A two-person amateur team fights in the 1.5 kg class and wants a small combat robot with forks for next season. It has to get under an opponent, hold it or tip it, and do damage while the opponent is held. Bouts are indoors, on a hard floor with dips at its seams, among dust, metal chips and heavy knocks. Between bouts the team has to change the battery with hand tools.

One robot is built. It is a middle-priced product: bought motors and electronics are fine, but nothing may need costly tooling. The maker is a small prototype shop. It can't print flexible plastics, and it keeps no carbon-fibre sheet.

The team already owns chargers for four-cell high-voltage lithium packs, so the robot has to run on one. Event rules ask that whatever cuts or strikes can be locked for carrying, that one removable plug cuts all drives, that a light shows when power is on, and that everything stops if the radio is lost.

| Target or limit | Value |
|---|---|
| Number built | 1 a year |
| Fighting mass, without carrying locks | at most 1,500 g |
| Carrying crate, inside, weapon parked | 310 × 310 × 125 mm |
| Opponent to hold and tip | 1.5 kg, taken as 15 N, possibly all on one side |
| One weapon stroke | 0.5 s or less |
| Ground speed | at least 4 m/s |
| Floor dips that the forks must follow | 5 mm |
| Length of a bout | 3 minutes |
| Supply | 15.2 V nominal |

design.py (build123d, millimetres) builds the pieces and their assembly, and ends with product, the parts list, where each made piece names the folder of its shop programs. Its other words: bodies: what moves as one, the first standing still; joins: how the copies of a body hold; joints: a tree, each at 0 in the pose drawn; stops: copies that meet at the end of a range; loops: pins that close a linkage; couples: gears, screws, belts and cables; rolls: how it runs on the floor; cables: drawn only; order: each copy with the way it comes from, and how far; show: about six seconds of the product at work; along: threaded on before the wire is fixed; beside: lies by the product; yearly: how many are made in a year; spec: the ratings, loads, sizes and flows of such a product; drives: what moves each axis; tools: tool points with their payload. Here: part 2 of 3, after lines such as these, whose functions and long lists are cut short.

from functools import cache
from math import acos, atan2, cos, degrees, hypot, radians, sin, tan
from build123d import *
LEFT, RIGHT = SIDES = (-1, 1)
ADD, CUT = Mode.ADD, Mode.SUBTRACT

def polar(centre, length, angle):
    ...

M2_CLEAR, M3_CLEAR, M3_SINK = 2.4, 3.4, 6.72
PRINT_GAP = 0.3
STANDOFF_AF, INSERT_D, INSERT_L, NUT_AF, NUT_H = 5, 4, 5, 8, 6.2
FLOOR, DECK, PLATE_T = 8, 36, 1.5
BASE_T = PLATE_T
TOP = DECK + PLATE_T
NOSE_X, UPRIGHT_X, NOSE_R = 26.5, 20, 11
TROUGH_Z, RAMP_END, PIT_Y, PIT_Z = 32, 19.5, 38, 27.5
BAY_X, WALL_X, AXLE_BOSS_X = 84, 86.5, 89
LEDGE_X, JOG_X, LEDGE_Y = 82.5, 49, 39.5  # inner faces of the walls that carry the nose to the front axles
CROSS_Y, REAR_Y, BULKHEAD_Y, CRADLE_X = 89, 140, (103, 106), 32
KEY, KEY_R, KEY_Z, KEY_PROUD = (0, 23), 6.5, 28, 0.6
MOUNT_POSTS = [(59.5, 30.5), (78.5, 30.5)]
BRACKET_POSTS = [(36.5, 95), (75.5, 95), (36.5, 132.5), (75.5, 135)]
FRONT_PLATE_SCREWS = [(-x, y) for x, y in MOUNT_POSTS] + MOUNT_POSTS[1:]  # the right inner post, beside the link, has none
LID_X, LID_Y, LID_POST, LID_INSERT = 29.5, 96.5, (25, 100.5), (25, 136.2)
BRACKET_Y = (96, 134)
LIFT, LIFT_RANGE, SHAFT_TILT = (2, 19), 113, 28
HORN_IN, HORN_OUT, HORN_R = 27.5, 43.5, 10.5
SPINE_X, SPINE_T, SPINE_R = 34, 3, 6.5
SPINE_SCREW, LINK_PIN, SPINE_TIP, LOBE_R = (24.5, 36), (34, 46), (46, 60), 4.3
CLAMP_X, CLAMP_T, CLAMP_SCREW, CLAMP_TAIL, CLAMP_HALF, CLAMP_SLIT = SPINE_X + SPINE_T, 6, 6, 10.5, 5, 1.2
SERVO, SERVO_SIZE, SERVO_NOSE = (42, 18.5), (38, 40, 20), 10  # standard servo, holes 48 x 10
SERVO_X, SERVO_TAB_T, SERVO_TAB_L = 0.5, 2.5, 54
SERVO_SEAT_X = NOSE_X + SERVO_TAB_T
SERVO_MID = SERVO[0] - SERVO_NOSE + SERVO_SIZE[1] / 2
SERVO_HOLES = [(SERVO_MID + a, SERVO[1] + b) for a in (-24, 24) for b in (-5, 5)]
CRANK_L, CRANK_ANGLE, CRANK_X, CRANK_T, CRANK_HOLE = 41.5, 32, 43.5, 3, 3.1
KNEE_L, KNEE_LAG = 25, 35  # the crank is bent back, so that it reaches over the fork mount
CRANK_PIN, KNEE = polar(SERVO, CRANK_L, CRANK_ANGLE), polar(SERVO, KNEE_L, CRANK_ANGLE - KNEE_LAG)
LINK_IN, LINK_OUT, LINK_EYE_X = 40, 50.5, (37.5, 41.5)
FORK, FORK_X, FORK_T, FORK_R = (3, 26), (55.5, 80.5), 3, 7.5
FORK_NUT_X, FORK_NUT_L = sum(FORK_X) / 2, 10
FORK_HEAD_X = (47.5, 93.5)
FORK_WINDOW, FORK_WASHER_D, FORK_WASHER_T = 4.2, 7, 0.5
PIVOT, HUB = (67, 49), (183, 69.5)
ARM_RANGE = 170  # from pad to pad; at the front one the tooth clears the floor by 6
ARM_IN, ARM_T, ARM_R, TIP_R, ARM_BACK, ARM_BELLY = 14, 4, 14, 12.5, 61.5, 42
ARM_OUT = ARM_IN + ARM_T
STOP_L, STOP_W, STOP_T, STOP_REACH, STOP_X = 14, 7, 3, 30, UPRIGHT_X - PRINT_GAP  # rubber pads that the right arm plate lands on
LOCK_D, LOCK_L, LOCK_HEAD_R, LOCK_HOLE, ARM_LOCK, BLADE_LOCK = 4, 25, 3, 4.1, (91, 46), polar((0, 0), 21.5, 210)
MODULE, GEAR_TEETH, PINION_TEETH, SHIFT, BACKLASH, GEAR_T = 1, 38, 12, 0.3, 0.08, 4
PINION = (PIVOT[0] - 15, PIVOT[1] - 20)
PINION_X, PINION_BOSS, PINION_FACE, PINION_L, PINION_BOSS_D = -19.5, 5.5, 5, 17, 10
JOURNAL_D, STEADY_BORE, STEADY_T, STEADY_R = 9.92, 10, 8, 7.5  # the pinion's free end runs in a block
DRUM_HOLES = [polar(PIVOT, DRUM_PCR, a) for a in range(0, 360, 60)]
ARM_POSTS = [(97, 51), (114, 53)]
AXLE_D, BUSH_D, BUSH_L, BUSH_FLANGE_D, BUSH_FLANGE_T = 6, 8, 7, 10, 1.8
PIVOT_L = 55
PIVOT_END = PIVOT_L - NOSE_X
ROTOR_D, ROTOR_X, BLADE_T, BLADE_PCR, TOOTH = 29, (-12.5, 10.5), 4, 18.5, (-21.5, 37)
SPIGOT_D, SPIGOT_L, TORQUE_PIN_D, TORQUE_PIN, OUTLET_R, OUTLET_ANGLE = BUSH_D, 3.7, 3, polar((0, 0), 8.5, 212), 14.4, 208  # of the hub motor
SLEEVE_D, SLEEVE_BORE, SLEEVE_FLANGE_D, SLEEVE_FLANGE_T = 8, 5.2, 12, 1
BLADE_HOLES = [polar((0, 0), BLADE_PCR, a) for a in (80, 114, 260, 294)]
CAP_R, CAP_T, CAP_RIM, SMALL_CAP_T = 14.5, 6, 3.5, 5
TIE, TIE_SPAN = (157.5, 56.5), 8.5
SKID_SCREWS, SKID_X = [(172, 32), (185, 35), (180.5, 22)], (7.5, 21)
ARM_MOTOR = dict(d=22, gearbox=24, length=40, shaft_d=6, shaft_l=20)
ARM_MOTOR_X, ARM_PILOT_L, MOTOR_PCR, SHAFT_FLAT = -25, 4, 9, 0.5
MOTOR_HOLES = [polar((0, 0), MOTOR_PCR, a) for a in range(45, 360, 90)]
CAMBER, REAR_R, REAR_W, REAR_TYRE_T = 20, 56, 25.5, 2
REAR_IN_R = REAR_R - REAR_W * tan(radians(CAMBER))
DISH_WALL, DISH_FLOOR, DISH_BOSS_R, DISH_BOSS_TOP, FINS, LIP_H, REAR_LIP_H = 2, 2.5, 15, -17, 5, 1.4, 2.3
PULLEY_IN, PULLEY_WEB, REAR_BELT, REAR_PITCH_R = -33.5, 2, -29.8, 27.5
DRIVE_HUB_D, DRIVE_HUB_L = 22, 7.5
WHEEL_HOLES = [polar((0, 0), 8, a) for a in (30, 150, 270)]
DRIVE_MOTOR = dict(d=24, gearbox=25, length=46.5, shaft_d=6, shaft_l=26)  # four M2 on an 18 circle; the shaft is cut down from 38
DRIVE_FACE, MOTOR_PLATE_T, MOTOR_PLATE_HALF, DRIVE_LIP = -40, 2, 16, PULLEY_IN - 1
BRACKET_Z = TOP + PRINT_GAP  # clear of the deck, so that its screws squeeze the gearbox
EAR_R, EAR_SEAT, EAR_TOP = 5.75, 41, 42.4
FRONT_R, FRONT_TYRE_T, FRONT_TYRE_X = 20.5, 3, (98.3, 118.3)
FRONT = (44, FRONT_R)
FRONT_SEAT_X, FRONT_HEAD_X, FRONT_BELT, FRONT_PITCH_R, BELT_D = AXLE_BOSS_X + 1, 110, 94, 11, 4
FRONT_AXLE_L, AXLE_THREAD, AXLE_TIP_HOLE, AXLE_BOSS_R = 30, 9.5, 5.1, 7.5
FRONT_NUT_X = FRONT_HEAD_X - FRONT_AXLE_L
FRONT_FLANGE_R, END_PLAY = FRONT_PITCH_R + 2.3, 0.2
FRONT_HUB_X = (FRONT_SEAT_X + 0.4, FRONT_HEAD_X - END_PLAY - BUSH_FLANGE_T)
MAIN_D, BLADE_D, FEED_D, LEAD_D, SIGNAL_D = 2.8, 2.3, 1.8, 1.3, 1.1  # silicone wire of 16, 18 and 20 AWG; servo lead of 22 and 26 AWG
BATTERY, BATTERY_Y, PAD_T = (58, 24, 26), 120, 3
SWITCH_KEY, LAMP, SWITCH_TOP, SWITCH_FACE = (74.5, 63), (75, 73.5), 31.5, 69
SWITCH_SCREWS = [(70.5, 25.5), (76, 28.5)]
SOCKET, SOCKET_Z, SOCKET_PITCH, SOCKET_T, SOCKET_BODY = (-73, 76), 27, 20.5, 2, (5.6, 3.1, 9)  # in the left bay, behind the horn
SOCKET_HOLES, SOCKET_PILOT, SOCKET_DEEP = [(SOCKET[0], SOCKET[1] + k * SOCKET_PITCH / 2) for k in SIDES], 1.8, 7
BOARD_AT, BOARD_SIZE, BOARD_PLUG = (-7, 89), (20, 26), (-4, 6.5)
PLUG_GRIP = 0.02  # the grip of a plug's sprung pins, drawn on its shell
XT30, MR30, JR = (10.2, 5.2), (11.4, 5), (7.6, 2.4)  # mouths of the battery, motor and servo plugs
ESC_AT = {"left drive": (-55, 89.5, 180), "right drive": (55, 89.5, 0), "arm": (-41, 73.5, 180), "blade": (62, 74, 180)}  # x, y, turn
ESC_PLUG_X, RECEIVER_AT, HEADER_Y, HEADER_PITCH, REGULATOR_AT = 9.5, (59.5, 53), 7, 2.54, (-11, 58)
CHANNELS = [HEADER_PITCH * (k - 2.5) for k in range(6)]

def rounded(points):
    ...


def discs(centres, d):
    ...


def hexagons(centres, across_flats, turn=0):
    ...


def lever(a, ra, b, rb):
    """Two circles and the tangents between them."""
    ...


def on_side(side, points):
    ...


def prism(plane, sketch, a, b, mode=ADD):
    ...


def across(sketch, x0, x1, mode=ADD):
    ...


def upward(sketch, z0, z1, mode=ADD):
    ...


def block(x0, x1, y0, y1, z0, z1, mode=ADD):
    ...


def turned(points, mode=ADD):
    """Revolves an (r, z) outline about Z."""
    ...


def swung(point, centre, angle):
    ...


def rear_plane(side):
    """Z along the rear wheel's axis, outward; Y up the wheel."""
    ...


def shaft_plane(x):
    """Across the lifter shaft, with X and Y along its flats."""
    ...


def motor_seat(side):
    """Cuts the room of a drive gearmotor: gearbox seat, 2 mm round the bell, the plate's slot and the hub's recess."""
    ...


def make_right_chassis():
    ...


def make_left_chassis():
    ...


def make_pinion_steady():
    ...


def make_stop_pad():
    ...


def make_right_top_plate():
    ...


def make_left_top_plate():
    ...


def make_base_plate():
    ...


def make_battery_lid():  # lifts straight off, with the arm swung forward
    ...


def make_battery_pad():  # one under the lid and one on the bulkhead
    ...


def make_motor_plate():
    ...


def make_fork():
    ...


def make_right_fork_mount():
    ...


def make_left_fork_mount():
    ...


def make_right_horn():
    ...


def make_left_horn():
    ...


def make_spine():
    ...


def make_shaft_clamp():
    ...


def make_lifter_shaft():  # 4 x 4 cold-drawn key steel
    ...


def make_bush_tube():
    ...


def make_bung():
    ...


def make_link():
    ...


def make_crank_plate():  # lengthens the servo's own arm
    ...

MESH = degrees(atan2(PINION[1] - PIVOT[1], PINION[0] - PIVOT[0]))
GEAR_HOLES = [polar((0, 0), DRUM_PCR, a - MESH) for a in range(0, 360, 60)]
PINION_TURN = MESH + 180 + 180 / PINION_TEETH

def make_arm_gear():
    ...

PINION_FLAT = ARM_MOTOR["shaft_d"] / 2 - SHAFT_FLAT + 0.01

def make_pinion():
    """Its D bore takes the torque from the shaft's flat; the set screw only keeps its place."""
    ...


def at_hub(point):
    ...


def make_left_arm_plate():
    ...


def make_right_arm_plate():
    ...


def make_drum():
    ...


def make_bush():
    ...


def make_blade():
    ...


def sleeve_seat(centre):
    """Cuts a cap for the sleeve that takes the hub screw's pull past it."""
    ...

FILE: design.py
def make_right_hub_cap():
    with BuildPart() as cap:
        nose = polar(HUB, 18.5, 212)
        upward(lever(HUB, CAP_R, nose, 6), 0, CAP_RIM)
        loft([Plane.XY.offset(CAP_RIM) * lever(HUB, CAP_R, nose, 6), Plane.XY.offset(CAP_T) * lever(HUB, CAP_R - 3, polar(HUB, 11, 212), 6)], ruled=True)
        upward(discs([HUB], 11), SMALL_CAP_T, CAP_T, CUT)
        sleeve_seat(HUB)
        upward(discs([at_hub(TORQUE_PIN)], TORQUE_PIN_D + PRINT_GAP), 0, 2.4, CUT)
    return cap.part


def make_left_hub_cap():
    with BuildPart() as cap:
        turned([(0, 0), (7.8, 0), (7.8, 1.6), (5.5, SMALL_CAP_T), (0, SMALL_CAP_T)])
        sleeve_seat((0, 0))
    return cap.part


def make_hub_sleeve():
    bore, r, flange = SLEEVE_BORE / 2, SLEEVE_D / 2, SLEEVE_FLANGE_D / 2
    with BuildPart() as sleeve:
        turned([(bore, 0), (flange, 0), (flange, SLEEVE_FLANGE_T), (r, SLEEVE_FLANGE_T), (r, SMALL_CAP_T - 0.2), (r - 0.2, SMALL_CAP_T), (bore, SMALL_CAP_T)])
    return sleeve.part


def make_skid():
    with BuildPart() as skid:
        across(rounded([(163, 31, 3), (170, 29), (176, 30), (181, 31), (189.5, 33), (190.5, 16, 10), (185, 3, 5), (171, 3, 6), (164, 17, 10)]), *SKID_X)
        across(discs(SKID_SCREWS[:2], 9.5), ARM_OUT, SKID_X[1])
        across(discs(SKID_SCREWS[:2], 7), SKID_X[0], ARM_IN)
        across(rounded([(158, 37), (174.6, 16.6), (185.8, 15.6), (187.5, 22), (194, 22), (194, 42), (158, 42)]), ARM_IN - 0.1, ARM_OUT + 0.1, CUT)
        across(discs(SKID_SCREWS, M3_CLEAR), ARM_OUT, SKID_X[1], CUT)
        across(discs(SKID_SCREWS, 2.3), SKID_X[0], ARM_IN, CUT)
    return skid.part


# Wheels
def drive_bracket(side):
    """Clamps a drive gearmotor in its cradle, at the camber angle."""
    plane, ears, (front, back) = rear_plane(side), on_side(side, BRACKET_POSTS), BRACKET_Y
    hump = lambda top, crown: rounded([(-19, -16), (19, -16), (19, top - 12), (crown + 4, top - 3), (crown, top), (-crown, top), (-crown - 4, top - 3), (-19, top - 12)])
    with BuildPart() as bracket:
        loft([plane.offset(s) * hump(top, crown) for s, top, crown in ((-84, 16.5, 7), (-74, 18, 10), (-54, 17.5, 10), (DRIVE_LIP, 17.5, 9))], ruled=True)
        block(0, side * 120, 80, 150, 0, BRACKET_Z, CUT)
        upward(rounded(on_side(side, [(31, front), (80, front), (80, back), (31, back)])), BRACKET_Z, EAR_SEAT - 0.4)
        upward(discs(ears, 2 * EAR_R), BRACKET_Z, EAR_TOP)
        upward(discs(ears, 8), EAR_TOP, 70, CUT)
        upward(discs(ears, 6.2), EAR_SEAT, EAR_TOP, CUT)
        upward(discs(ears, M3_CLEAR), BRACKET_Z, EAR_SEAT, CUT)
        motor_seat(side)
    return bracket.part


def make_right_drive_bracket():
    return drive_bracket(RIGHT)


def make_left_drive_bracket():
    return drive_bracket(LEFT)


def make_drive_hub():
    r = DRIVE_HUB_D / 2
    with BuildPart() as hub:
        turned([(0, 0), (r, 0), (r, DRIVE_HUB_L - 0.5), (r - 0.5, DRIVE_HUB_L), (0, DRIVE_HUB_L)])
        upward(discs([(0, 0)], DRIVE_MOTOR["shaft_d"]), 0, DRIVE_HUB_L, CUT)
        upward(discs(WHEEL_HOLES, 3), 0, DRIVE_HUB_L, CUT)
        prism(Plane.XZ, discs([(0, DRIVE_HUB_L / 2)], 4), -r, 0, CUT)
    return hub.part


def belt_groove(pitch_r, z):
    """Cuts a round-bottomed groove with flared sides."""
    seat, flare = (pitch_r, z), 15
    with BuildSketch(Plane.XZ) as groove:
        with BuildLine():
            bottom = ThreePointArc(polar(seat, BELT_D / 2, 90 + flare), polar(seat, BELT_D / 2, 180), polar(seat, BELT_D / 2, 270 - flare))
            Polyline(bottom @ 1, polar(polar(seat, BELT_D / 2, 270 - flare), 3, -flare), polar(polar(seat, BELT_D / 2, 90 + flare), 3, flare), bottom @ 0)
        make_face()
    revolve(groove.sketch, Axis.Z, mode=CUT)


def make_rear_pulley():
    rim, web = REAR_PITCH_R + 1.5, -REAR_W - PULLEY_WEB
    with BuildPart() as pulley:
        turned([(3.2, -REAR_W), (rim, -REAR_W), (rim, PULLEY_IN), (DRIVE_HUB_D / 2 + 0.15, PULLEY_IN), (DRIVE_HUB_D / 2 + 0.15, web), (3.2, web)])
        belt_groove(REAR_PITCH_R, REAR_BELT)
        turned([(DRIVE_HUB_D / 2 + 2, -REAR_W), (rim - 5.3, -REAR_W), (rim - 5.3, PULLEY_IN + 1.4), (DRIVE_HUB_D / 2 + 2, PULLEY_IN + 1.4)], CUT)  # hollow toward the dish
        upward(discs(WHEEL_HOLES, M3_CLEAR), web, -REAR_W, CUT)
    return pulley.part


DISH_RIM, DISH_HEEL, DISH_LIP = REAR_R - REAR_TYRE_T, REAR_IN_R - REAR_TYRE_T, REAR_R - 1.2
DISH_SEAT = [(DISH_HEEL - 0.4, -REAR_W), (DISH_HEEL + 2 * tan(radians(CAMBER)), 2 - REAR_W), (DISH_RIM - 3 * tan(radians(CAMBER)), -3), (DISH_LIP, 0)]  # where the tyre lies


def spoke_outline(root, middle, end):
    """A lengthwise section of a spoke, by three points of its edge."""
    with BuildSketch() as outline:
        with BuildLine():
            edge = ThreePointArc(root, middle, end)
            Polyline(edge @ 1, (REAR_R, -2 * REAR_W), (0, -2 * REAR_W), edge @ 0)
        make_face()
    return outline.sketch


def make_rear_dish():
    rim, heel, floor = DISH_RIM - DISH_WALL, DISH_HEEL - DISH_WALL, DISH_FLOOR - REAR_W - 0.9
    crest, flank, foot = ((0, DISH_BOSS_TOP), (28, -15.5), (rim - 1.5, -1.5)), ((0, -21), (33, -20), (rim - 0.5, -3)), ((0, -25), (41, -23), (rim + 2, -4))
    with BuildPart() as spoke:  # tangent to the boss, and blended into the bowl
        loft([Plane.XZ.offset(DISH_BOSS_R + y) * spoke_outline(*edge) for y, edge in ((1, foot), (-0.2, crest), (-1.3, crest), (-2.6, flank), (-6.5, foot))], ruled=True)
        turned([(DISH_BOSS_R - 1, floor - 0.5), (heel + 1, floor - 0.5), (rim + 1, 0), (DISH_BOSS_R - 1, 0)], Mode.INTERSECT)
    with BuildPart() as dish:
        turned([(3.1, -REAR_W), *DISH_SEAT, (DISH_LIP, REAR_LIP_H, 1.2), (rim + 0.4, REAR_LIP_H, 0.9), (heel + 0.6, floor, 5), (DISH_BOSS_R, floor),
                (DISH_BOSS_R, DISH_BOSS_TOP), (DISH_BOSS_R - 2, DISH_BOSS_TOP), (DISH_BOSS_R - 3, DISH_FLOOR - REAR_W), (3.1, DISH_FLOOR - REAR_W)])
        with PolarLocations(0, FINS, start_angle=28):
            add(spoke.part)
        upward(discs(WHEEL_HOLES, M3_CLEAR), -REAR_W, DISH_FLOOR - REAR_W, CUT)
    return dish.part


def make_rear_tyre():
    with BuildPart() as tyre:
        turned([(REAR_IN_R, -REAR_W), (REAR_R, 0), *DISH_SEAT[::-1]])
    return tyre.part


def make_front_hub():
    """Z is the distance from the robot's middle."""
    rim, (inner, outer), (near, far) = FRONT_R - FRONT_TYRE_T, FRONT_TYRE_X, FRONT_HUB_X
    recess, flange = FRONT_SEAT_X + END_PLAY + BUSH_FLANGE_T, FRONT_FLANGE_R
    with BuildPart() as hub:
        turned([(BUSH_D / 2, recess), (5.4, recess), (5.4, near), (flange, near), (flange, inner - 0.5), (rim, inner), (rim, outer), (rim + 1, outer), (rim + 0.6, outer + LIP_H), (rim - 2, outer + LIP_H),
                (rim - 2, inner + 3, 2), (7, inner + 3, 2), (7, far), (BUSH_D / 2, far)])
        belt_groove(FRONT_PITCH_R, FRONT_BELT)
    return hub.part


def make_front_tyre():
    rim, (inner, outer) = FRONT_R - FRONT_TYRE_T, FRONT_TYRE_X
    with BuildPart() as tyre:
        turned([(rim, inner), (FRONT_R, inner), (FRONT_R, outer), (rim, outer)])
    return tyre.part


def round_belt(side):
    """Wraps both pulleys; the runs take up the camber."""
    front, rear = Plane((side * FRONT_BELT, *FRONT), x_dir=(0, side, 0), z_dir=(side, 0, 0)), rear_plane(side).offset(REAR_BELT)
    lean = 13
    at = lambda plane, r, angle: plane.from_local_coords((side * r * cos(radians(angle)), r * sin(radians(angle))))
    with BuildPart() as belt:
        with BuildLine() as path:
            small = ThreePointArc(*[at(front, FRONT_PITCH_R, a) for a in (90 + 17 + lean, 180, 270 + 17 - lean)])
            large = ThreePointArc(*[at(rear, REAR_PITCH_R, a) for a in (270 + 17 - lean, 0, 90 + 15 + lean)])
            for a, b in ((small, large), (large, small)):
                Bezier(a @ 1, a @ 1 + (a % 1) * 5, b @ 0 - (b % 0) * 5, b @ 0)
        for stretch in path.edges():
            with BuildSketch(Plane(stretch @ 0, z_dir=stretch % 0)):
                Circle(BELT_D / 2)
            sweep(path=stretch)
    return belt.part


def make_right_belt():
    return round_belt(RIGHT)


def make_left_belt():
    return round_belt(LEFT)


# Bought units
def gearmotor(d, gearbox, length, shaft_d, shaft_l):
    """Planetary gearbox and outrunner; the face is at z = 0."""
    r = d / 2
    with BuildPart() as case:
        turned([(shaft_d / 2 + 0.03, 0), (r - 0.4, 0), (r, -0.4), (r, -gearbox), (r - 2, -gearbox), (r - 2, -gearbox - 3), (r - 0.5, -gearbox - 3), (r - 0.5, 1.5 - length), (r - 2, -length),
                (0, -length), (0, -8), (shaft_d / 2 + 0.03, -8)])
        upward(discs(MOTOR_HOLES, 2), -5.5, 0, CUT)
        upward(discs([polar((0, 0), r - 5, a) for a in range(0, 360, 60)], 3.5), -length, 1.5 - length, CUT)
    return case.part


def gearmotor_shaft(d, gearbox, length, shaft_d, shaft_l):
    """Its flat faces +Y."""
    r = shaft_d / 2 - 0.01
    with BuildPart() as shaft:
        turned([(0, -7.9), (r, -7.9), (r, shaft_l - 0.4), (r - 0.4, shaft_l), (0, shaft_l)])
        block(-r, r, shaft_d / 2 - SHAFT_FLAT, r + 1, 2.5, shaft_l, CUT)
    return shaft.part


def make_hub_stator():
    """Fixed shaft with the windings. Each end has a spigot, tapped M5; the end plate has a torque pin, and an outlet that leads the wires past the bell."""
    spigot, end = SPIGOT_D / 2 - 0.02, ARM_IN + SPIGOT_L
    with BuildPart() as stator:
        turned([(0, -end), (spigot - 0.4, -end), (spigot, 0.4 - end), (spigot, -ARM_IN), (7, -ARM_IN), (7, ROTOR_X[0] - 0.3), (5, ROTOR_X[0] - 0.3), (5, ROTOR_X[0] + 4.2), (11.5, ROTOR_X[0] + 4.2),
                (11.5, ROTOR_X[1] - 4.2), (5, ROTOR_X[1] - 4.2), (5, ROTOR_X[1] + 0.3), (11.5, ROTOR_X[1] + 0.3), (11.5, ARM_IN), (spigot, ARM_IN), (spigot, end - 0.4), (spigot - 0.4, end), (0, end)])
        upward(rounded([polar((0, 0), r, OUTLET_ANGLE + a) for r, a in ((8, -30), (OUTLET_R, -18), (OUTLET_R, 18), (8, 30))]), ROTOR_X[1] + 0.8, ARM_IN)
        upward(discs([TORQUE_PIN], TORQUE_PIN_D - 0.05), ARM_IN, ARM_OUT + 2)
        for k in SIDES:
            upward(discs([(0, 0)], 5), k * 8, k * end, CUT)
    return stator.part


def make_hub_rotor():
    """Magnet bell on two ball bearings, with two lugs for the blade."""
    r, (near, far) = ROTOR_D / 2, ROTOR_X
    with BuildPart() as rotor:
        for a, b in (BLADE_HOLES[:2], BLADE_HOLES[2:]):
            upward(lever(a, 3.2, b, 3.2), -BLADE_T / 2 - 5, -BLADE_T / 2)
            upward(rounded([(0, 0), a, b]), -BLADE_T / 2 - 5, -BLADE_T / 2)
        turned([(0, near), (r - 3, near), (r, near + 2.5), (r, far - 0.8), (r - 0.8, far), (0, far)])
        turned([(0, near), (5.03, near), (5.03, near + 4), (12, near + 4), (12, far - 4), (5.03, far - 4), (5.03, far), (0, far)], CUT)
        upward(discs(BLADE_HOLES, 3), near, -BLADE_T / 2, CUT)
    return rotor.part


def make_servo_case():
    (high, long, wide), z = SERVO_SIZE, SERVO[1]
    box = lambda length, r: rounded([(SERVO_MID + a * length / 2, z + b * wide / 2, r) for a, b in ((-1, -1), (1, -1), (1, 1), (-1, 1))])
    with BuildPart() as case:
        across(box(long, 1.5), SERVO_X, SERVO_X + high - 2)
        across(box(SERVO_TAB_L, 2), NOSE_X, SERVO_SEAT_X)
        across(lever(SERVO, 8, (SERVO[0] + 12, z), 5), SERVO_X + high - 2, SERVO_X + high)
        across(discs(SERVO_HOLES, M3_CLEAR), NOSE_X, SERVO_SEAT_X, CUT)
        across(discs([SERVO], 5.96), SERVO_X + high - 8, SERVO_X + high, CUT)
    return case.part


SPLINE_END = CRANK_X - 1


def make_servo_output():  # 25-tooth spline, drawn plain
    with BuildPart() as output:
        upward(discs([(0, 0)], 5.9), SERVO_X + SERVO_SIZE[0] - 7.9, SPLINE_END)
        upward(discs([(0, 0)], 3), SPLINE_END - 6, SPLINE_END, CUT)
    return output.part


def make_servo_crank():
    with BuildPart() as crank:
        upward(lever((0, 0), 5.5, (KNEE_L, 0), 3.5), CRANK_X - 3, CRANK_X)
        upward(discs([(0, 0)], 11), SPLINE_END - 3.5, CRANK_X)
        upward(discs([(0, 0)], 5.9), SPLINE_END - 3.5, SPLINE_END, CUT)
        upward(discs([(0, 0)], 3.2), SPLINE_END, CRANK_X, CUT)
        upward(discs([(KNEE_L, 0)], 3), CRANK_X - 3, CRANK_X, CUT)
    return crank.part


def make_battery():
    with BuildPart() as battery:
        Box(*BATTERY, align=(Align.CENTER, Align.CENTER, Align.MIN))
        fillet(battery.edges().filter_by(Axis.X), 2)
    return battery.part


def mouth(size, grow=0):
    """A keyed plug's section, long along Y: two corners are cut off."""
    y, x, cut = size[0] / 2 + grow, size[1] / 2 + grow, size[1] / 4
    return rounded([(-x, -y), (x, -y), (x, y - cut), (x - cut, y), (cut - x, y), (-x, y - cut)])


def make_controller():
    """Supply pads and capacitor at -X, the motor's MR30 socket at +X."""
    with BuildPart() as controller:
        upward(rounded([(-13, -7, 1), (13, -7, 1), (13, 7, 1), (-13, 7, 1)]), 0, 2.5)
        with Locations((1.5, 0, 3)), GridLocations(4.5, 4.2, 2, 3):
            Box(3.4, 3.4, 1)
        prism(Plane.XZ, discs([(-7, 4.4)], 4), -4.5, 4.5)
        upward(Pos(ESC_PLUG_X) * mouth(MR30, 0.7), 2.5, 8)
        upward(Pos(ESC_PLUG_X) * mouth(MR30), 3, 8, CUT)
    return controller.part


def make_motor_plug():  # MR30
    with BuildPart() as plug:
        upward(mouth(MR30, PLUG_GRIP), 3, 8)
        upward(mouth(MR30, 0.4), 8, 13)
    return plug.part


def make_receiver():  # each channel's three pins are drawn as one blade
    with BuildPart() as receiver:
        upward(rounded([(-8.5, -13, 1), (8.5, -13, 1), (8.5, 13, 1), (-8.5, 13, 1)]), 0, 3)
        block(-3, 3, -7, -1, 3, 4)
        with Locations(*[(x, HEADER_Y, 6) for x in CHANNELS]):
            Box(0.8, 5.8, 6)
    return receiver.part


def make_servo_plug():  # JR
    with BuildPart() as plug:
        upward(mouth(JR), 3, 15)
        with Locations((0, 0, 6.25)):
            Box(0.8 - 2 * PLUG_GRIP, 5.8 - 2 * PLUG_GRIP, 6.5, mode=CUT)
    return plug.part


def make_regulator():
    with BuildPart() as regulator:
        upward(rounded([(-10, -4, 1), (10, -4, 1), (10, 4, 1), (-10, 4, 1)]), 0, 2.5)
        block(-6, 0, -3, 3, 2.5, 6)
        block(2, 6, -2, 2, 2.5, 3.7)
    return regulator.part


def make_power_board():
    with BuildPart() as board:
        with BuildSketch():
            RectangleRounded(*BOARD_SIZE, 1)
        extrude(amount=2.5)
        upward(Pos(*BOARD_PLUG) * mouth(XT30, 0.7), 2.5, 10)
        upward(Pos(*BOARD_PLUG) * mouth(XT30), 5, 10, CUT)
    return board.part


def make_battery_plug():  # XT30
    with BuildPart() as plug:
        upward(mouth(XT30, PLUG_GRIP), 5, 10)
        upward(mouth(XT30, 0.5), 10, 15)
    return plug.part


def make_link_socket():  # XT30 panel socket, holes 20.5 apart
    (y, x, deep), holes = SOCKET_BODY, [(0, k * SOCKET_PITCH / 2) for k in SIDES]
    with BuildPart() as socket:
        upward(lever(holes[0], 4, holes[1], 4), 0, SOCKET_T)
        block(-x, x, -y, y, -deep, 0)
        upward(mouth(XT30), -4, SOCKET_T, CUT)
        upward(discs(holes, 2.7), 0, SOCKET_T, CUT)
    return socket.part


def make_safety_link():
    with BuildPart() as link:
        upward(mouth(XT30, PLUG_GRIP), -4, 7)
        across(discs([(0, 8)], 10), -1.2, 1.2)
        across(discs([(0, 9.2)], 4), -1.2, 1.2, CUT)
    return link.part


def make_lock_pin():  # its sprung ball is left out
    r = LOCK_D / 2 - 0.02
    with BuildPart() as pin:
        turned([(0, -LOCK_L), (r - 0.6, -LOCK_L), (r, 0.6 - LOCK_L), (r, 0), (LOCK_HEAD_R, 0), (LOCK_HEAD_R, 3.5), (0, 3.5)])
        with Locations(Location((0, 0, 7), (90, 0, 0))):
            Torus(5.5, 0.5)
    return pin.part

def make_power_switch():
    with BuildPart() as switch:
        block(SWITCH_FACE, LEDGE_X, 58, 80, 22, SWITCH_TOP)
        upward(discs([SWITCH_KEY], 5.5), SWITCH_TOP, SWITCH_TOP + 2.5)
        upward(hexagons([SWITCH_KEY], 2.5), SWITCH_TOP, SWITCH_TOP + 2.5, CUT)
        upward(discs([LAMP], 3.4), SWITCH_TOP - 4.5, SWITCH_TOP, CUT)
        across(discs(SWITCH_SCREWS, 2), LEDGE_X - 5, LEDGE_X, CUT)
    return switch.part


def make_lamp():
    with BuildPart() as lamp:
        turned([(0, 0), (1.9, 0), (1.9, 1), (1.5, 1), (1.5, 5.2, 1.4), (0, 5.2)])
        block(-1.5, 1.5, -0.25, 0.25, -4, 0)
    return lamp.part


def make_cable_tie():
    """Goes through the arm plate, and draws the hub motor's three wires flat against its inner face."""
    with BuildPart() as tie:
        half = TIE_SPAN / 2
        across(rounded([(-half - 0.4, -BLADE_D - 1, 2), (half + 0.4, -BLADE_D - 1, 2), (half + 0.4, ARM_T + 1, 1), (-half - 0.4, ARM_T + 1, 1)]), -1.2, 1.2)
        block(-2.2, 2.2, -half, 1, ARM_T + 0.3, ARM_T + 4)
        block(-1.2, 1.2, -2.2, -1.3, ARM_T + 4, ARM_T + 8)
        across(rounded([(0.5 - half, -BLADE_D, 1), (half - 0.5, -BLADE_D, 1), (half - 0.5, ARM_T), (0.5 - half, ARM_T)]), -3, 3, CUT)
    return tie.part


# Standard parts
def screw(d, length, head_d, head_h, dome=0, cross=False):
    """dome: how far the head's rim is rounded off."""
    tip, r = 0.12 * d, head_d / 2
    with BuildPart() as bolt:
        with BuildSketch(Plane.XZ):
            with BuildLine():
                flank = Polyline((0, head_h), (0, -length), (d / 2 - tip, -length), (d / 2, tip - length), (d / 2, 0), (r, 0), (r, head_h * (0.15 if dome > 0.5 else 0.45 if dome else 0.9)))
                crown = (r * (1 - dome) if dome else r - head_h / 10, head_h)
                RadiusArc(flank @ 1, crown, -r) if dome else Line(flank @ 1, crown)
                Line(crown, (0, head_h))
            make_face()
        revolve(axis=Axis.Z)
        if cross:
            block(-0.45 * d, 0.45 * d, -0.12 * d, 0.12 * d, 0.4 * head_h, head_h, CUT)
            block(-0.12 * d, 0.12 * d, -0.45 * d, 0.45 * d, 0.4 * head_h, head_h, CUT)
        else:
            upward(hexagons([(0, 0)], (0.63 if dome else 0.8) * d), 0.42 * head_h, head_h, CUT)
    return bolt.part


def button_screw(d, length):  # ISO 7380
    return screw(d, length, 1.9 * d, 0.55 * d, 0.6)


def cap_screw(d, length):  # ISO 4762
    return screw(d, length, {2: 3.8, 3: 5.5}[d], d)


def pan_screw(d, length):  # ISO 7045, and thread-forming screws
    return screw(d, length, *{2: (4, 1.6), 2.2: (4.2, 1.8), 2.9: (5.5, 2.4), 3: (5.6, 2.4)}[d], 0.42, True)


def sunk_screw(length):  # ISO 10642 M3
    with BuildPart() as bolt:
        turned([(0, 0), (M3_SINK / 2, 0), (1.5, 1.5 - M3_SINK / 2), (1.5, 0.3 - length), (1.2, -length), (0, -length)])
        upward(hexagons([(0, 0)], 2), -1.1, 0, CUT)
    return bolt.part


def set_screw(d, length):  # ISO 4026
    with BuildPart() as grub:
        turned([(0, 0), (d / 2, 0), (d / 2, 0.12 * d - length), (0.38 * d, -length), (0, -length)])
        upward(hexagons([(0, 0)], d / 2), -0.39 * length, 0, CUT)
    return grub.part


def shoulder_screw(length):  # ISO 7379, 6 mm shoulder, M5
    r = AXLE_D / 2 - 0.02
    with BuildPart() as bolt:
        turned([(0, 4.5), (4.6, 4.5), (5, 4.1), (5, 0), (r, 0), (r, -length), (2.5, -length), (2.5, 0.5 - length - AXLE_THREAD), (2, -length - AXLE_THREAD), (0, -length - AXLE_THREAD)])
        upward(hexagons([(0, 0)], 3), 2, 4.5, CUT)
    return bolt.part


def lock_nut():  # ISO 7040 M5
    d, flats, body, high = 5, NUT_AF, 4.7, NUT_H
    with BuildPart() as nut:
        upward(hexagons([(0, 0)], flats), 0, body)
        turned([(0, body), (0.47 * flats, body), (0.4 * flats, high), (0, high)])
        upward(discs([(0, 0)], d), 0, high, CUT)
    return nut.part


def ring(bore, d, z0, z1):
    with BuildPart() as part:
        turned([(bore / 2, z0), (d / 2, z0), (d / 2, z1), (bore / 2, z1)])
    return part.part


def standoff(length):
    with BuildPart() as post:
        upward(hexagons([(0, 0)], STANDOFF_AF), 0, length)
        upward(discs([(0, 0)], 3), 0, length, CUT)
    return post.part


# Places
def seat(point, out, x_dir=None):
    """Z points out of the work."""
    return Plane(point, x_dir=x_dir, z_dir=out).location


def lateral(x, point, out=RIGHT, turn=0):
    """On an axis across the robot; X is turned from the rearward direction."""
    return seat((x, *point), (out, 0, 0), (0, cos(radians(turn)), sin(radians(turn))))


def on_rear(side, height, point=(0, 0)):
    return rear_plane(side).location * Pos(*point, height)


if __name__ == "__main__":
    DOWN, ORIGIN = (0, 0, -1), (0, 0)
    both = lambda points: on_side(LEFT, points) + points
    fork_xs = [-x for x in FORK_X[::-1]] + list(FORK_X)
    hub_z = -REAR_W - PULLEY_WEB - DRIVE_HUB_L
    clamp_xs = (-CLAMP_X - CLAMP_T, CLAMP_X)
    arm_motor_at, pinion_at = lateral(ARM_MOTOR_X, PINION), lateral(PINION_X, PINION, turn=PINION_TURN)

    fork, spine, clamp, bung, bush = make_fork(), make_spine(), make_shaft_clamp(), make_bung(), make_bush()
    motor_plate, drive_hub, pulley, dish, rear_tyre = make_motor_plate(), make_drive_hub(), make_rear_pulley(), make_rear_dish(), make_rear_tyre()
    front_hub, front_tyre, controller, motor_plug, servo_plug = make_front_hub(), make_front_tyre(), make_controller(), make_motor_plug(), make_servo_plug()
    battery_pad, stop_pad, sleeve, lock_pin = make_battery_pad(), make_stop_pad(), make_hub_sleeve(), make_lock_pin()
    controllers_at = [Pos(x, y, FLOOR) * Rot(0, 0, turn) for x, y, turn in ESC_AT.values()]
    drive_case, drive_shaft = gearmotor(**DRIVE_MOTOR), gearmotor_shaft(**DRIVE_MOTOR)
    post, fork_nut, front_axle = standoff(DECK - FLOOR), standoff(FORK_NUT_L), shoulder_screw(FRONT_AXLE_L)
    m3x6, m3x8, m3x10, m5x12 = (button_screw(*size) for size in ((3, 6), (3, 8), (3, 10), (5, 12)))
    sunk_m3x8, sunk_m3x35 = sunk_screw(8), sunk_screw(35)
    cap_m2x6, cap_m3x8, cap_m3x10, cap_m3x20, cap_m3x25 = (cap_screw(*size) for size in ((2, 6), (3, 8), (3, 10), (3, 20), (3, 25)))
    pan_m2x8, pan_m3x12, skid_screw, socket_screw = (pan_screw(*size) for size in ((2, 8), (3, 12), (2.9, 13), (2.2, 6.5)))
    nut_m5, grub_m4 = lock_nut(), set_screw(4, 8)
    fork_washer, insert = ring(3.2, FORK_WASHER_D, 0, FORK_WASHER_T), ring(3, INSERT_D, -INSERT_L, 0)

    assembly = Compound(children=[
        Location() * make_right_chassis(),  # Right chassis-1
        Location() * make_left_chassis(),  # Left chassis-1
        Pos(0, 0, FLOOR - BASE_T) * make_base_plate(),  # Base plate-1
        Pos(0, 0, DECK) * make_left_top_plate(),  # Left top plate-1
        Pos(0, 0, DECK) * make_right_top_plate(),  # Right top plate-1
        Pos(0, 0, DECK) * make_battery_lid(),  # Battery lid-1
        Pos(0, BATTERY_Y, DECK - PAD_T) * battery_pad,  # Battery pad-1
        seat((0, BULKHEAD_Y[1], FLOOR + 11), (0, 1, 0), (1, 0, 0)) * battery_pad,  # Battery pad-2
        Pos(STOP_X - STOP_W / 2, *PIVOT) * Rot(ARM_RANGE, 0, 0) * Pos(0, STOP_REACH, ARM_BACK - PIVOT[1]) * stop_pad,  # Stop pad-1
        Pos(STOP_X - STOP_L / 2, REAR_Y - STOP_W / 2, ARM_BELLY - STOP_T) * Rot(0, 0, 90) * stop_pad,  # Stop pad-2
        *[Pos(*p, FLOOR) * Rot(0, 0, 30) * post for p in both(MOUNT_POSTS)],  # Standoff
        *[Pos(*p, FLOOR) * post for p in both(BRACKET_POSTS)],  # Standoff
        *[lateral(-ARM_IN, p) * post for p in ARM_POSTS],  # Standoff
        *[Pos(*p, FLOOR) * post for p in both([LID_POST])],  # Standoff
        Pos(*KEY, FLOOR) * standoff(KEY_Z - FLOOR),  # Key standoff-1
        *[seat((*p, FLOOR - BASE_T), DOWN) * m3x8 for p in [*both(MOUNT_POSTS), *both(BRACKET_POSTS), *both([LID_POST]), KEY]],  # Button screw M3x8
        *[Pos(*p, TOP) * m3x8 for p in FRONT_PLATE_SCREWS],  # Button screw M3x8
        lateral(CRANK_X + CRANK_T, SERVO) * m3x8,  # Button screw M3x8-19
        Pos(*KEY, TROUGH_Z + KEY_PROUD) * sunk_m3x8,  # Sunk screw-1
        *[lateral(-ARM_OUT, p, LEFT) * sunk_m3x8 for p in DRUM_HOLES[1::2] + ARM_POSTS],  # Sunk screw
        *[lateral(ARM_OUT, p) * sunk_m3x8 for p in ARM_POSTS],  # Sunk screw
        *[Pos(*p, DECK) * insert for p in both([LID_INSERT])],  # Insert
        *[Pos(*p, TOP) * m3x6 for p in both([LID_POST, LID_INSERT])],  # Button screw M3x6
        *[lateral(s * (SPINE_X + 5), SPINE_SCREW, s) * m3x6 for s in SIDES],  # Button screw M3x6
        lateral(CRANK_X + CRANK_T, KNEE) * m3x6,  # Button screw M3x6-7

        Location() * make_left_fork_mount(),  # Left fork mount-1
        Location() * make_right_fork_mount(),  # Right fork mount-1
        *[lateral(x - FORK_T / 2, ORIGIN) * fork for x in fork_xs],  # Fork
        *[lateral(x + k * (FORK_T / 2 + 0.15), FORK, k) * fork_washer for x in fork_xs for k in SIDES],  # Fork washer
        lateral(-FORK_NUT_X - FORK_NUT_L / 2, FORK) * fork_nut,  # Left fork nut-1
        lateral(FORK_NUT_X - FORK_NUT_L / 2, FORK) * fork_nut,  # Right fork nut-1
        *[lateral(s * FORK_HEAD_X[0], FORK, -s) * cap_m3x20 for s in SIDES],  # Inner fork screw
        *[lateral(s * FORK_HEAD_X[1], FORK, s) * cap_m3x25 for s in SIDES],  # Outer fork screw

        lateral(0, LIFT) * make_bush_tube(),  # Bush tube-1
        shaft_plane(0).location * make_lifter_shaft(),  # Lifter shaft-1
        *[lateral(s * (HORN_IN - 0.1), LIFT, -s, SHAFT_TILT) * bung for s in SIDES],  # Bung
        Location() * make_left_horn(),  # Left horn-1
        Location() * make_right_horn(),  # Right horn-1
        *[lateral(x, ORIGIN) * spine for x in (-SPINE_X - SPINE_T, SPINE_X)],  # Spine
        *[shaft_plane(x).location * clamp for x in clamp_xs],  # Shaft clamp
        *[shaft_plane(x).location * seat((CLAMP_SCREW, CLAMP_HALF, CLAMP_T / 2), (0, 1, 0)) * cap_m3x10 for x in clamp_xs],  # Clamp screw
        Location() * make_link(),  # Link-1
        lateral(SPINE_X - 3, LINK_PIN, LEFT) * cap_screw(3, 16),  # Link pin-1
        lateral(LINK_OUT + 0.2, CRANK_PIN) * pan_screw(3, 10),  # Crank pin-1
        Location() * make_servo_case(),  # Servo case-1
        lateral(0, SERVO) * make_servo_output(),  # Servo output-1
        lateral(0, SERVO, turn=CRANK_ANGLE - KNEE_LAG) * make_servo_crank(),  # Servo crank-1
        lateral(CRANK_X, ORIGIN) * make_crank_plate(),  # Crank plate-1
        *[lateral(SERVO_SEAT_X, p, LEFT) * insert for p in SERVO_HOLES],  # Insert
        *[lateral(NOSE_X, p, LEFT) * cap_m3x8 for p in SERVO_HOLES],  # Servo screw

        arm_motor_at * gearmotor(**ARM_MOTOR),  # Arm gearmotor-1
        lateral(ARM_MOTOR_X, PINION, turn=PINION_TURN - 90) * gearmotor_shaft(**ARM_MOTOR),  # Arm gearmotor shaft-1
        *[arm_motor_at * Pos(*p, 3) * cap_m2x6 for p in MOTOR_HOLES],  # Motor screw
        pinion_at * make_pinion(),  # Pinion-1
        pinion_at * seat((ARM_MOTOR["shaft_d"] / 2 - SHAFT_FLAT + 3, 0, PINION_BOSS / 2), (1, 0, 0)) * set_screw(3, 3),  # Pinion set screw-1
        lateral(-STEADY_T, ORIGIN) * make_pinion_steady(),  # Pinion steady-1
        lateral(-ARM_IN, PIVOT, turn=MESH) * make_arm_gear(),  # Arm gear-1
        lateral(-ARM_OUT, ORIGIN) * make_left_arm_plate(),  # Left arm plate-1
        lateral(ARM_IN, ORIGIN) * make_right_arm_plate(),  # Right arm plate-1
        Location() * make_drum(),  # Drum-1
        *[lateral(ARM_OUT, p) * sunk_m3x35 for p in DRUM_HOLES[::2]],  # Drum screw
        *[lateral(s * ARM_OUT, PIVOT, s) * bush for s in SIDES],  # Bush
        lateral(-NOSE_X, PIVOT, LEFT) * shoulder_screw(PIVOT_L),  # Arm pivot-1
        lateral(PIVOT_END, PIVOT, turn=30) * nut_m5,  # Lock nut M5-1
        lateral(0, HUB) * make_hub_stator(),  # Hub motor stator-1
        lateral(0, HUB) * make_hub_rotor(),  # Hub motor rotor-1
        lateral(-BLADE_T / 2, HUB) * make_blade(),  # Blade-1
        *[lateral(BLADE_T / 2, HUB) * Pos(*p) * m3x8 for p in BLADE_HOLES],  # Blade screw
        lateral(-ARM_OUT, HUB, LEFT) * make_left_hub_cap(),  # Left hub cap-1
        lateral(ARM_OUT, ORIGIN) * make_right_hub_cap(),  # Right hub cap-1
        *[lateral(s * ARM_OUT, HUB, s) * sleeve for s in SIDES],  # Hub sleeve
        lateral(-ARM_OUT - SMALL_CAP_T, HUB, LEFT) * m5x12,  # Bright hub screw-1
        lateral(ARM_OUT + SMALL_CAP_T, HUB) * m5x12,  # Hub screw-1
        lateral(ARM_IN, TIE) * make_cable_tie(),  # Cable tie-1
        Location() * make_skid(),  # Skid-1
        *[lateral(SKID_X[1], p) * skid_screw for p in SKID_SCREWS],  # Skid screw

        *[on_rear(s, DRIVE_FACE) * drive_case for s in SIDES],  # Drive gearmotor
        *[on_rear(s, DRIVE_FACE) * drive_shaft for s in SIDES],  # Drive gearmotor shaft
        *[on_rear(s, DRIVE_FACE) * motor_plate for s in SIDES],  # Motor plate
        *[on_rear(s, DRIVE_FACE + MOTOR_PLATE_T, p) * cap_m2x6 for s in SIDES for p in MOTOR_HOLES],  # Motor screw
        Location() * make_left_drive_bracket(),  # Left drive bracket-1
        Location() * make_right_drive_bracket(),  # Right drive bracket-1
        *[Pos(*p, EAR_SEAT) * pan_m3x12 for p in both(BRACKET_POSTS)],  # Bracket screw
        *[on_rear(s, hub_z) * drive_hub for s in SIDES],  # Drive hub
        *[on_rear(s, hub_z) * seat((0, DRIVE_MOTOR["shaft_d"] / 2 + 7.5, DRIVE_HUB_L / 2), (0, 1, 0)) * grub_m4 for s in SIDES],  # Hub set screw
        *[on_rear(s, 0) * pulley for s in SIDES],  # Rear pulley
        *[on_rear(s, 0) * dish for s in SIDES],  # Rear dish
        *[on_rear(s, 0) * rear_tyre for s in SIDES],  # Rear tyre
        *[on_rear(s, DISH_FLOOR - REAR_W, p) * m3x10 for s in SIDES for p in WHEEL_HOLES],  # Wheel screw
        *[lateral(0, FRONT, s) * front_hub for s in SIDES],  # Front hub
        *[lateral(0, FRONT, s) * front_tyre for s in SIDES],  # Front tyre
        *[lateral(s * x, FRONT, s * k) * bush for s in SIDES for x, k in ((FRONT_SEAT_X + END_PLAY + BUSH_FLANGE_T, -1), (FRONT_HUB_X[1], 1))],  # Bush
        *[lateral(s * FRONT_HEAD_X, FRONT, s) * front_axle for s in SIDES],  # Front axle
        *[lateral(s * FRONT_NUT_X, FRONT, -s, 30) * nut_m5 for s in SIDES],  # Lock nut M5
        Location() * make_left_belt(),  # Left belt-1
        Location() * make_right_belt(),  # Right belt-1

        Pos(0, BATTERY_Y, FLOOR) * make_battery(),  # Battery-1
        Pos(*BOARD_AT, FLOOR) * make_power_board(),  # Power board-1
        Pos(*BOARD_AT, FLOOR) * Pos(*BOARD_PLUG) * make_battery_plug(),  # Battery plug-1
        *[place * controller for place in controllers_at],  # Speed controller
        *[place * Pos(ESC_PLUG_X) * motor_plug for place in controllers_at],  # Motor plug
        Pos(*RECEIVER_AT, FLOOR) * make_receiver(),  # Receiver-1
        *[Pos(*RECEIVER_AT, FLOOR) * Pos(x, HEADER_Y) * servo_plug for x in CHANNELS],  # Servo plug
        Pos(*REGULATOR_AT, FLOOR) * Rot(0, 0, 90) * make_regulator(),  # Regulator-1
        Location() * make_power_switch(),  # Power switch-1
        *[lateral(WALL_X, p) * pan_m2x8 for p in SWITCH_SCREWS],  # Switch screw
        Pos(*LAMP, SWITCH_TOP) * make_lamp(),  # Power light-1
        Pos(*SOCKET, SOCKET_Z) * make_link_socket(),  # Link socket-1
        Pos(*SOCKET, SOCKET_Z) * make_safety_link(),  # Safety link-1
        *[Pos(*p, SOCKET_Z + SOCKET_T) * socket_screw for p in SOCKET_HOLES],  # Socket screw
        *[lateral(-45, (y, LOCK_HEAD_R), LEFT) * lock_pin for y in (150, 165)],  # Lock pin
    ])


# The product
GREEN, BLACK, CARBON = "#52d416 plastic", "#1c1c1e plastic", "#2a2b2e plastic"
PRINT, STIFF_PRINT, LAMINATE, WEAR_STEEL = "PETG", "ABS", "phenolic laminate", "wear steel 450 HB"
MADE = {
    (PRINT, BLACK): ["Right chassis", "Left chassis", "Link"],
    (PRINT, GREEN): ["Left fork mount", "Right fork mount", "Left horn", "Right horn", "Left drive bracket", "Right drive bracket", "Left hub cap", "Right hub cap", "Skid"],
    (STIFF_PRINT, GREEN): ["Drum", "Rear dish", "Rear pulley", "Front hub", "Bung"],
    ("acetal (POM)", BLACK): ["Pinion steady"],
    (LAMINATE, CARBON): ["Base plate", "Left top plate", "Right top plate", "Battery lid", "Motor plate", "Left arm plate", "Right arm plate"],
    (WEAR_STEEL, "steel"): ["Fork", "Spine"],
    (WEAR_STEEL, "#45484d steel"): ["Blade"],  # its faces keep their mill scale
    ("steel C45", "steel"): ["Lifter shaft"],
    ("alloy steel 42CrMo4", "steel"): ["Arm gear", "Pinion"],  # cut as sold, quenched and tempered to 30 HRC
    ("aluminium 6061-T6", "aluminium"): ["Shaft clamp", "Crank plate", "Hub sleeve"],
    ("aluminium 6061-T6", "black anodised aluminium"): ["Drive hub"],
    ("brass C360", "brass"): ["Bush", "Bush tube"],
    ("rubber NR", "#2e3032 rubber"): ["Rear tyre", "Front tyre"],
    ("rubber NR", "black rubber"): ["Stop pad"],
    ("foam", "black foam"): ["Battery pad"],
}
STANDARD = {
    "blackened steel": {"Button screw M3x6": "ISO7380 M3x6", "Button screw M3x8": "ISO7380 M3x8", "Wheel screw": "ISO7380 M3x10", "Sunk screw": "ISO10642 M3x8", "Drum screw": "ISO10642 M3x35", "Hub screw": "ISO7380 M5x12",
                        "Motor screw": "ISO4762 M2x6", "Clamp screw": "ISO4762 M3x10", "Blade screw": "ISO7380 M3x8", "Servo screw": "ISO4762 M3x8", "Pinion set screw": "ISO4026 M3x3", "Hub set screw": "ISO4026 M4x8"},
    "zinc steel": {"Link pin": "ISO4762 M3x16", "Inner fork screw": "ISO4762 M3x20", "Outer fork screw": "ISO4762 M3x25", "Crank pin": "ISO7045 M3x10", "Bracket screw": "ISO7045 M3x12",
                   "Switch screw": "ISO7045 M2x8", "Skid screw": "TAPPING 2.9x13", "Socket screw": "TAPPING 2.2x6.5", "Lock nut M5": "ISO7040 M5", "Bright hub screw": "ISO7380 M5x12"},
    "brass": {"Insert": "INSERT M3x5"},
    "black plastic": {"Fork washer": "NYLON M3"},
    "red plastic": {"Power light": "LED 3"},
}
PITCH = {2: 0.4, 3: 0.5, 4: 0.7, 5: 0.8}


def thread(d, start, end, male=False):
    return {"male": male, "d": d, "pitch": PITCH[d], "from": list(start), "to": list(end)}


def tapped(d, points, z0, z1):
    return [thread(d, (*p, z0), (*p, z1)) for p in points]


def unit(name, finish, material, grams, threads=()):
    return {"bought": name, "finish": finish, "material": material, "grams": grams, **({"threads": list(threads)} if threads else {})}


def copies(name, *numbers):
    return [f"{name}-{n}" for n in numbers]


def run(name, first, last):
    return copies(name, *range(first, last + 1))


DRIVE_UNIT = "brushless planetary gear motor 24 mm, 21.5:1, 1400 kV, 16 V 15 A"
ARM_UNIT = "brushless planetary gear motor 22 mm, 6 mm shaft on two ball bearings, 27:1, 2300 kV, 16 V 15 A"
HUB_UNIT = "brushless weapon hub motor 29 mm, 1100 kV, 16 V 30 A"
SERVO_UNIT = "standard servo 35 kg cm, metal gears, 7.4 V 4 A"
pieces = {name: {"folder": name.lower().replace(" ", "_"), "material": material, "finish": finish} for (material, finish), names in MADE.items() for name in names}
pieces |= {name: {"bought": size, "finish": finish} for finish, sizes in STANDARD.items() for name, size in sizes.items()}
pieces |= {
    "Standoff": unit("hexagon standoff M3 x 28", "aluminium", "aluminium", 1.1, tapped(3, [(0, 0)], 0, DECK - FLOOR)),
    "Key standoff": unit("hexagon standoff M3 x 20", "aluminium", "aluminium", 0.8, tapped(3, [(0, 0)], 0, KEY_Z - FLOOR)),
    "Left fork nut": unit("hexagon standoff M3 x 10, nickel plated", "nickel", "brass", 1.2, tapped(3, [(0, 0)], 0, FORK_NUT_L)),
    "Right fork nut": unit("hexagon standoff M3 x 10", "brass", "brass", 1.2, tapped(3, [(0, 0)], 0, FORK_NUT_L)),
    "Cable tie": unit("cable tie 2.5 mm", GREEN, "PA6", 0.3) | {"flexible": True},
    "Arm pivot": unit("shoulder screw ISO 7379 6 x 55, M5", "blackened steel", "steel", 16, [thread(5, (0, 0, -PIVOT_L), (0, 0, -PIVOT_L - AXLE_THREAD), True)]),
    "Front axle": unit("shoulder screw ISO 7379 6 x 30, M5", "blackened steel", "steel", 10.5, [thread(5, (0, 0, -FRONT_AXLE_L), (0, 0, -FRONT_AXLE_L - AXLE_THREAD), True)]),
    "Lock pin": unit("ring-pull detent pin 4 x 25", "blackened steel", "steel", 3.4),
    "Drive gearmotor": unit(DRIVE_UNIT, "aluminium", "aluminium", 65, tapped(2, MOTOR_HOLES, 0, -5.5)),
    "Drive gearmotor shaft": unit(DRIVE_UNIT, "steel", "steel", 6.5),
    "Arm gearmotor": unit(ARM_UNIT, "aluminium", "aluminium", 50, tapped(2, MOTOR_HOLES, 0, -5.5)),
    "Arm gearmotor shaft": unit(ARM_UNIT, "steel", "steel", 5.8),
    "Hub motor stator": unit(HUB_UNIT, "blackened steel", "steel", 42, [thread(5, (0, 0, k * (ARM_IN + SPIGOT_L)), (0, 0, k * 8)) for k in SIDES]),
    "Hub motor rotor": unit(HUB_UNIT, "blackened steel", "steel", 35, tapped(3, BLADE_HOLES, -BLADE_T / 2, -BLADE_T / 2 - 5)),
    "Servo case": unit(SERVO_UNIT, "black plastic", "PA6", 58),
    "Servo output": unit(SERVO_UNIT, "steel", "steel", 2, tapped(3, [(0, 0)], SPLINE_END, SPLINE_END - 6)),
    "Servo crank": unit("aluminium servo arm 25 mm, 25-tooth spline", "black paint", "aluminium", 2.5, tapped(3, [(KNEE_L, 0)], CRANK_X, CRANK_X - 3)),
    "Left belt": unit("polyurethane round belt 4 mm", "#1f8f72 rubber", "TPU", 4),
    "Right belt": unit("polyurethane round belt 4 mm", "#1f8f72 rubber", "TPU", 4),
    "Battery": unit("lithium polymer battery 4S HV 15.2 V 660 mAh 90C", "#30343c plastic", "plastic", 68),
    "Battery plug": unit("XT30 plug 30 A", "yellow plastic", "PA6", 1.5),
    "Power board": unit("power distribution board 60 A with XT30 socket, link terminals and a 4 A fused outlet", "#15502a plastic", "FR4", 5),
    "Speed controller": unit("brushless speed controller 35 A 2-4S, reversible, with current limit, stall cut-off and MR30 socket", "#20304a plastic", "FR4", 7.5),
    "Motor plug": unit("MR30 three-pole plug 30 A", "yellow plastic", "PA6", 1.2),
    "Servo plug": unit("JR servo plug 5 A", "black plastic", "PA6", 0.3),
    "Receiver": unit("radio receiver 2.4 GHz 6 channels 7.4 V with failsafe", "#15502a plastic", "FR4", 4),
    "Regulator": unit("step-down regulator 7.4 V 5 A", "#15502a plastic", "FR4", 5),
    "Power switch": unit("screw power switch 40 A with lamp socket and resistor", "black plastic", "PA6", 5, [thread(2, (LEDGE_X, *p), (LEDGE_X - 5, *p)) for p in SWITCH_SCREWS]),
    "Link socket": unit("XT30 panel socket 30 A", "yellow plastic", "PA6", 2),
    "Safety link": unit("removable link XT30 with 30 A fuse", "black plastic", "PA6", 2),
}
pieces["Arm gear"]["threads"] = tapped(3, GEAR_HOLES, 0, GEAR_T)
pieces["Pinion"]["threads"] = [thread(3, (PINION_BOSS_D / 2, 0, PINION_BOSS / 2), (PINION_FLAT, 0, PINION_BOSS / 2))]
pieces["Crank plate"]["threads"] = tapped(3, [CRANK_PIN], 0, CRANK_T)

X, Y, Z = [1, 0, 0], [0, 1, 0], [0, 0, 1]
SIDE_NAME = {LEFT: "left", RIGHT: "right"}


def way(side, axis):
    return [side * v for v in axis]


def put(names, source, travel=40):
    return {"put": [names] if isinstance(names, str) else names, "from": list(source), "travel": travel}


def group(name, *steps):
    return {"group": name, "steps": [{"put": [step]} if isinstance(step, str) else step for step in steps]}


def hinge(name, on, at, axis=X, **more):
    return {"name": name, "type": "hinge", "on": on, "moves": name, "at": list(at), "axis": list(axis), **more}


def loom(d, colours, starts, out, points, ends, arrive, on_arm=0):
    """Wires side by side, from their pads through the points to their terminals. A list among the points places each wire; the last on_arm stations move with the hammer."""
    middle = lambda pads: sum(map(Vector, pads), Vector()) / len(pads)
    line = [middle(p) if isinstance(p, list) else Vector(p) for p in (starts, *points, ends)]
    ways = [w.normalized() for w in (Vector(out), *((b - a).normalized() + (c - b).normalized() for a, b, c in zip(line, line[1:], line[2:])), Vector(arrive))]
    beside, stations = Vector(starts[-1]) - Vector(starts[0]), [starts]
    for given, point, along in zip(points, line[1:], ways[1:]):
        beside = Vector(given[-1]) - Vector(given[0]) if isinstance(given, list) else beside - along * beside.dot(along)
        stations += [given if isinstance(given, list) else [point + beside * (d * (k - (len(starts) - 1) / 2) / (beside.length or 1)) for k in range(len(starts))]]
    carriers = ["frame"] * (len(line) - on_arm) + ["hammer"] * on_arm
    return [{"d": d, "finish": f"{colour} rubber", "through": [[body, list(station[k]), list(w)] for body, station, w in zip(carriers, [*stations, ends], ways)]} for k, colour in enumerate(colours)]


def controller_pads(controller, x, z, *ys):
    cx, cy, turn = ESC_AT[controller]
    return [(*swung((cx + x, cy + y), (cx, cy), turn), FLOOR + z) for y in ys]


def pads(centre, *places, z=2.5):
    return [(centre[0] + x, centre[1] + y, FLOOR + z) for x, y in places]


def receiver_pins(channel, *pins):
    return [(RECEIVER_AT[0] + CHANNELS[channel - 1], RECEIVER_AT[1] + HEADER_Y + HEADER_PITCH * pin, FLOOR + 15) for pin in pins]


def drive_terminals(side):
    """Between the gearbox and the bell, on the forward side."""
    return [rear_plane(side).from_local_coords((-side * 10 * cos(k / 5), 10 * sin(k / 5), DRIVE_FACE - DRIVE_MOTOR["gearbox"] - 1.5)) for k in (-1, 0, 1)]


bodies = {
    "frame": [],
    "lifter": ["Left horn-1", "Right horn-1", "Lifter shaft-1", "Link pin-1", *run("Spine", 1, 2), *run("Shaft clamp", 1, 2), *run("Bung", 1, 2), *run("Clamp screw", 1, 2), *run("Button screw M3x6", 5, 6)],
    "link": ["Link-1"],
    "servo": ["Servo output-1", "Servo crank-1", "Crank plate-1", "Crank pin-1", "Button screw M3x6-7", "Button screw M3x8-19"],
    "hammer": ["Left arm plate-1", "Right arm plate-1", "Drum-1", "Arm gear-1", "Hub motor stator-1", "Left hub cap-1", "Right hub cap-1", "Skid-1", "Cable tie-1", *run("Skid screw", 1, 3),
               "Hub screw-1", "Bright hub screw-1", *run("Hub sleeve", 1, 2), *run("Drum screw", 1, 3), *run("Sunk screw", 2, 8), *run("Standoff", 13, 14), *run("Bush", 1, 2)],
    "pinion": ["Pinion-1", "Pinion set screw-1", "Arm gearmotor shaft-1"],
    "blade": ["Blade-1", "Hub motor rotor-1", *run("Blade screw", 1, 4)],
    **{f"fork {n}": [f"Fork-{n}"] for n in range(1, 5)},
}
joints = [
    hinge("lifter", "frame", (0, *LIFT), range=[0, LIFT_RANGE]),
    hinge("link", "lifter", (LINK_EYE_X[0], *LINK_PIN)),
    hinge("servo", "frame", (CRANK_X, *SERVO)),
    hinge("hammer", "frame", (0, *PIVOT), range=[0, ARM_RANGE]),
    hinge("pinion", "frame", (ARM_MOTOR_X, *PINION)),
    hinge("blade", "hammer", (0, *HUB)),
]
plugged = [("Battery plug-1", "Power board-1"), ("Safety link-1", "Link socket-1"), *zip(run("Motor plug", 1, 4), run("Speed controller", 1, 4)), *((plug, "Receiver-1") for plug in run("Servo plug", 1, 6))]
joins = [["Bush-1", "Left arm plate-1", "glue"], ["Bush-2", "Right arm plate-1", "glue"], ["Battery pad-1", "Battery lid-1", "glue"], ["Battery pad-2", "Left chassis-1", "glue"],
         *([pad, "Right chassis-1", "glue"] for pad in run("Stop pad", 1, 2)),
         ["Cable tie-1", "Right arm plate-1", "tie"], ["Power light-1", "Power switch-1", "solder"],
         *([f"Shaft clamp-{n}", "Lifter shaft-1", "clamp"] for n in (1, 2)),
         *([*pair, "press"] for pair in plugged),  # plugged in, and pulled out by hand
         *([name, "Base plate-1", "glue"] for name in ["Power board-1", "Receiver-1", "Regulator-1", *run("Speed controller", 1, 4)]),  # double-sided tape, which peels off
         *([f"Insert-{n}", "Left chassis-1" if n == 1 else "Right chassis-1", "press"] for n in range(1, 7))]  # knurled, and melted in
thread_locked = [("Crank pin-1", "Crank plate-1"), ("Link pin-1", "Spine-2"), ("Pinion set screw-1", "Pinion-1"), *((screw, "Hub motor rotor-1") for screw in run("Blade screw", 1, 4))]
couples = [{"follows": "pinion", "drive": "hammer", "ratio": -GEAR_TEETH / PINION_TEETH, "between": ["Pinion-1", "Arm gear-1"]}]
drives = [
    {"joint": "lifter", "by": ["Servo case-1", "Servo output-1"], "rated": 1.4, "peak": 2.8, "speed": 350},  # the linkage turns the servo's 1.7 and 3.4 N m into 2 and 4 at rest, and into these at the end of the swing
    {"joint": "hammer", "by": ["Arm gearmotor-1", "Arm gearmotor shaft-1"], "rated": 2, "peak": 4.2, "speed": 720},  # its controller is capped at 30% throttle, 736 deg/s unloaded; those 4.6 V still drive the 15 A of the peak
    {"joint": "blade", "by": ["Hub motor stator-1", "Hub motor rotor-1"], "rated": 0.12, "peak": 0.25, "speed": 96000},
]
stops = [{"joint": "hammer", "at": end, "between": ["Right arm plate-1", pad]} for end, pad in ((ARM_RANGE, "Stop pad-1"), (0, "Stop pad-2"))]
wheels, groups, wheel_steps = [], [], []
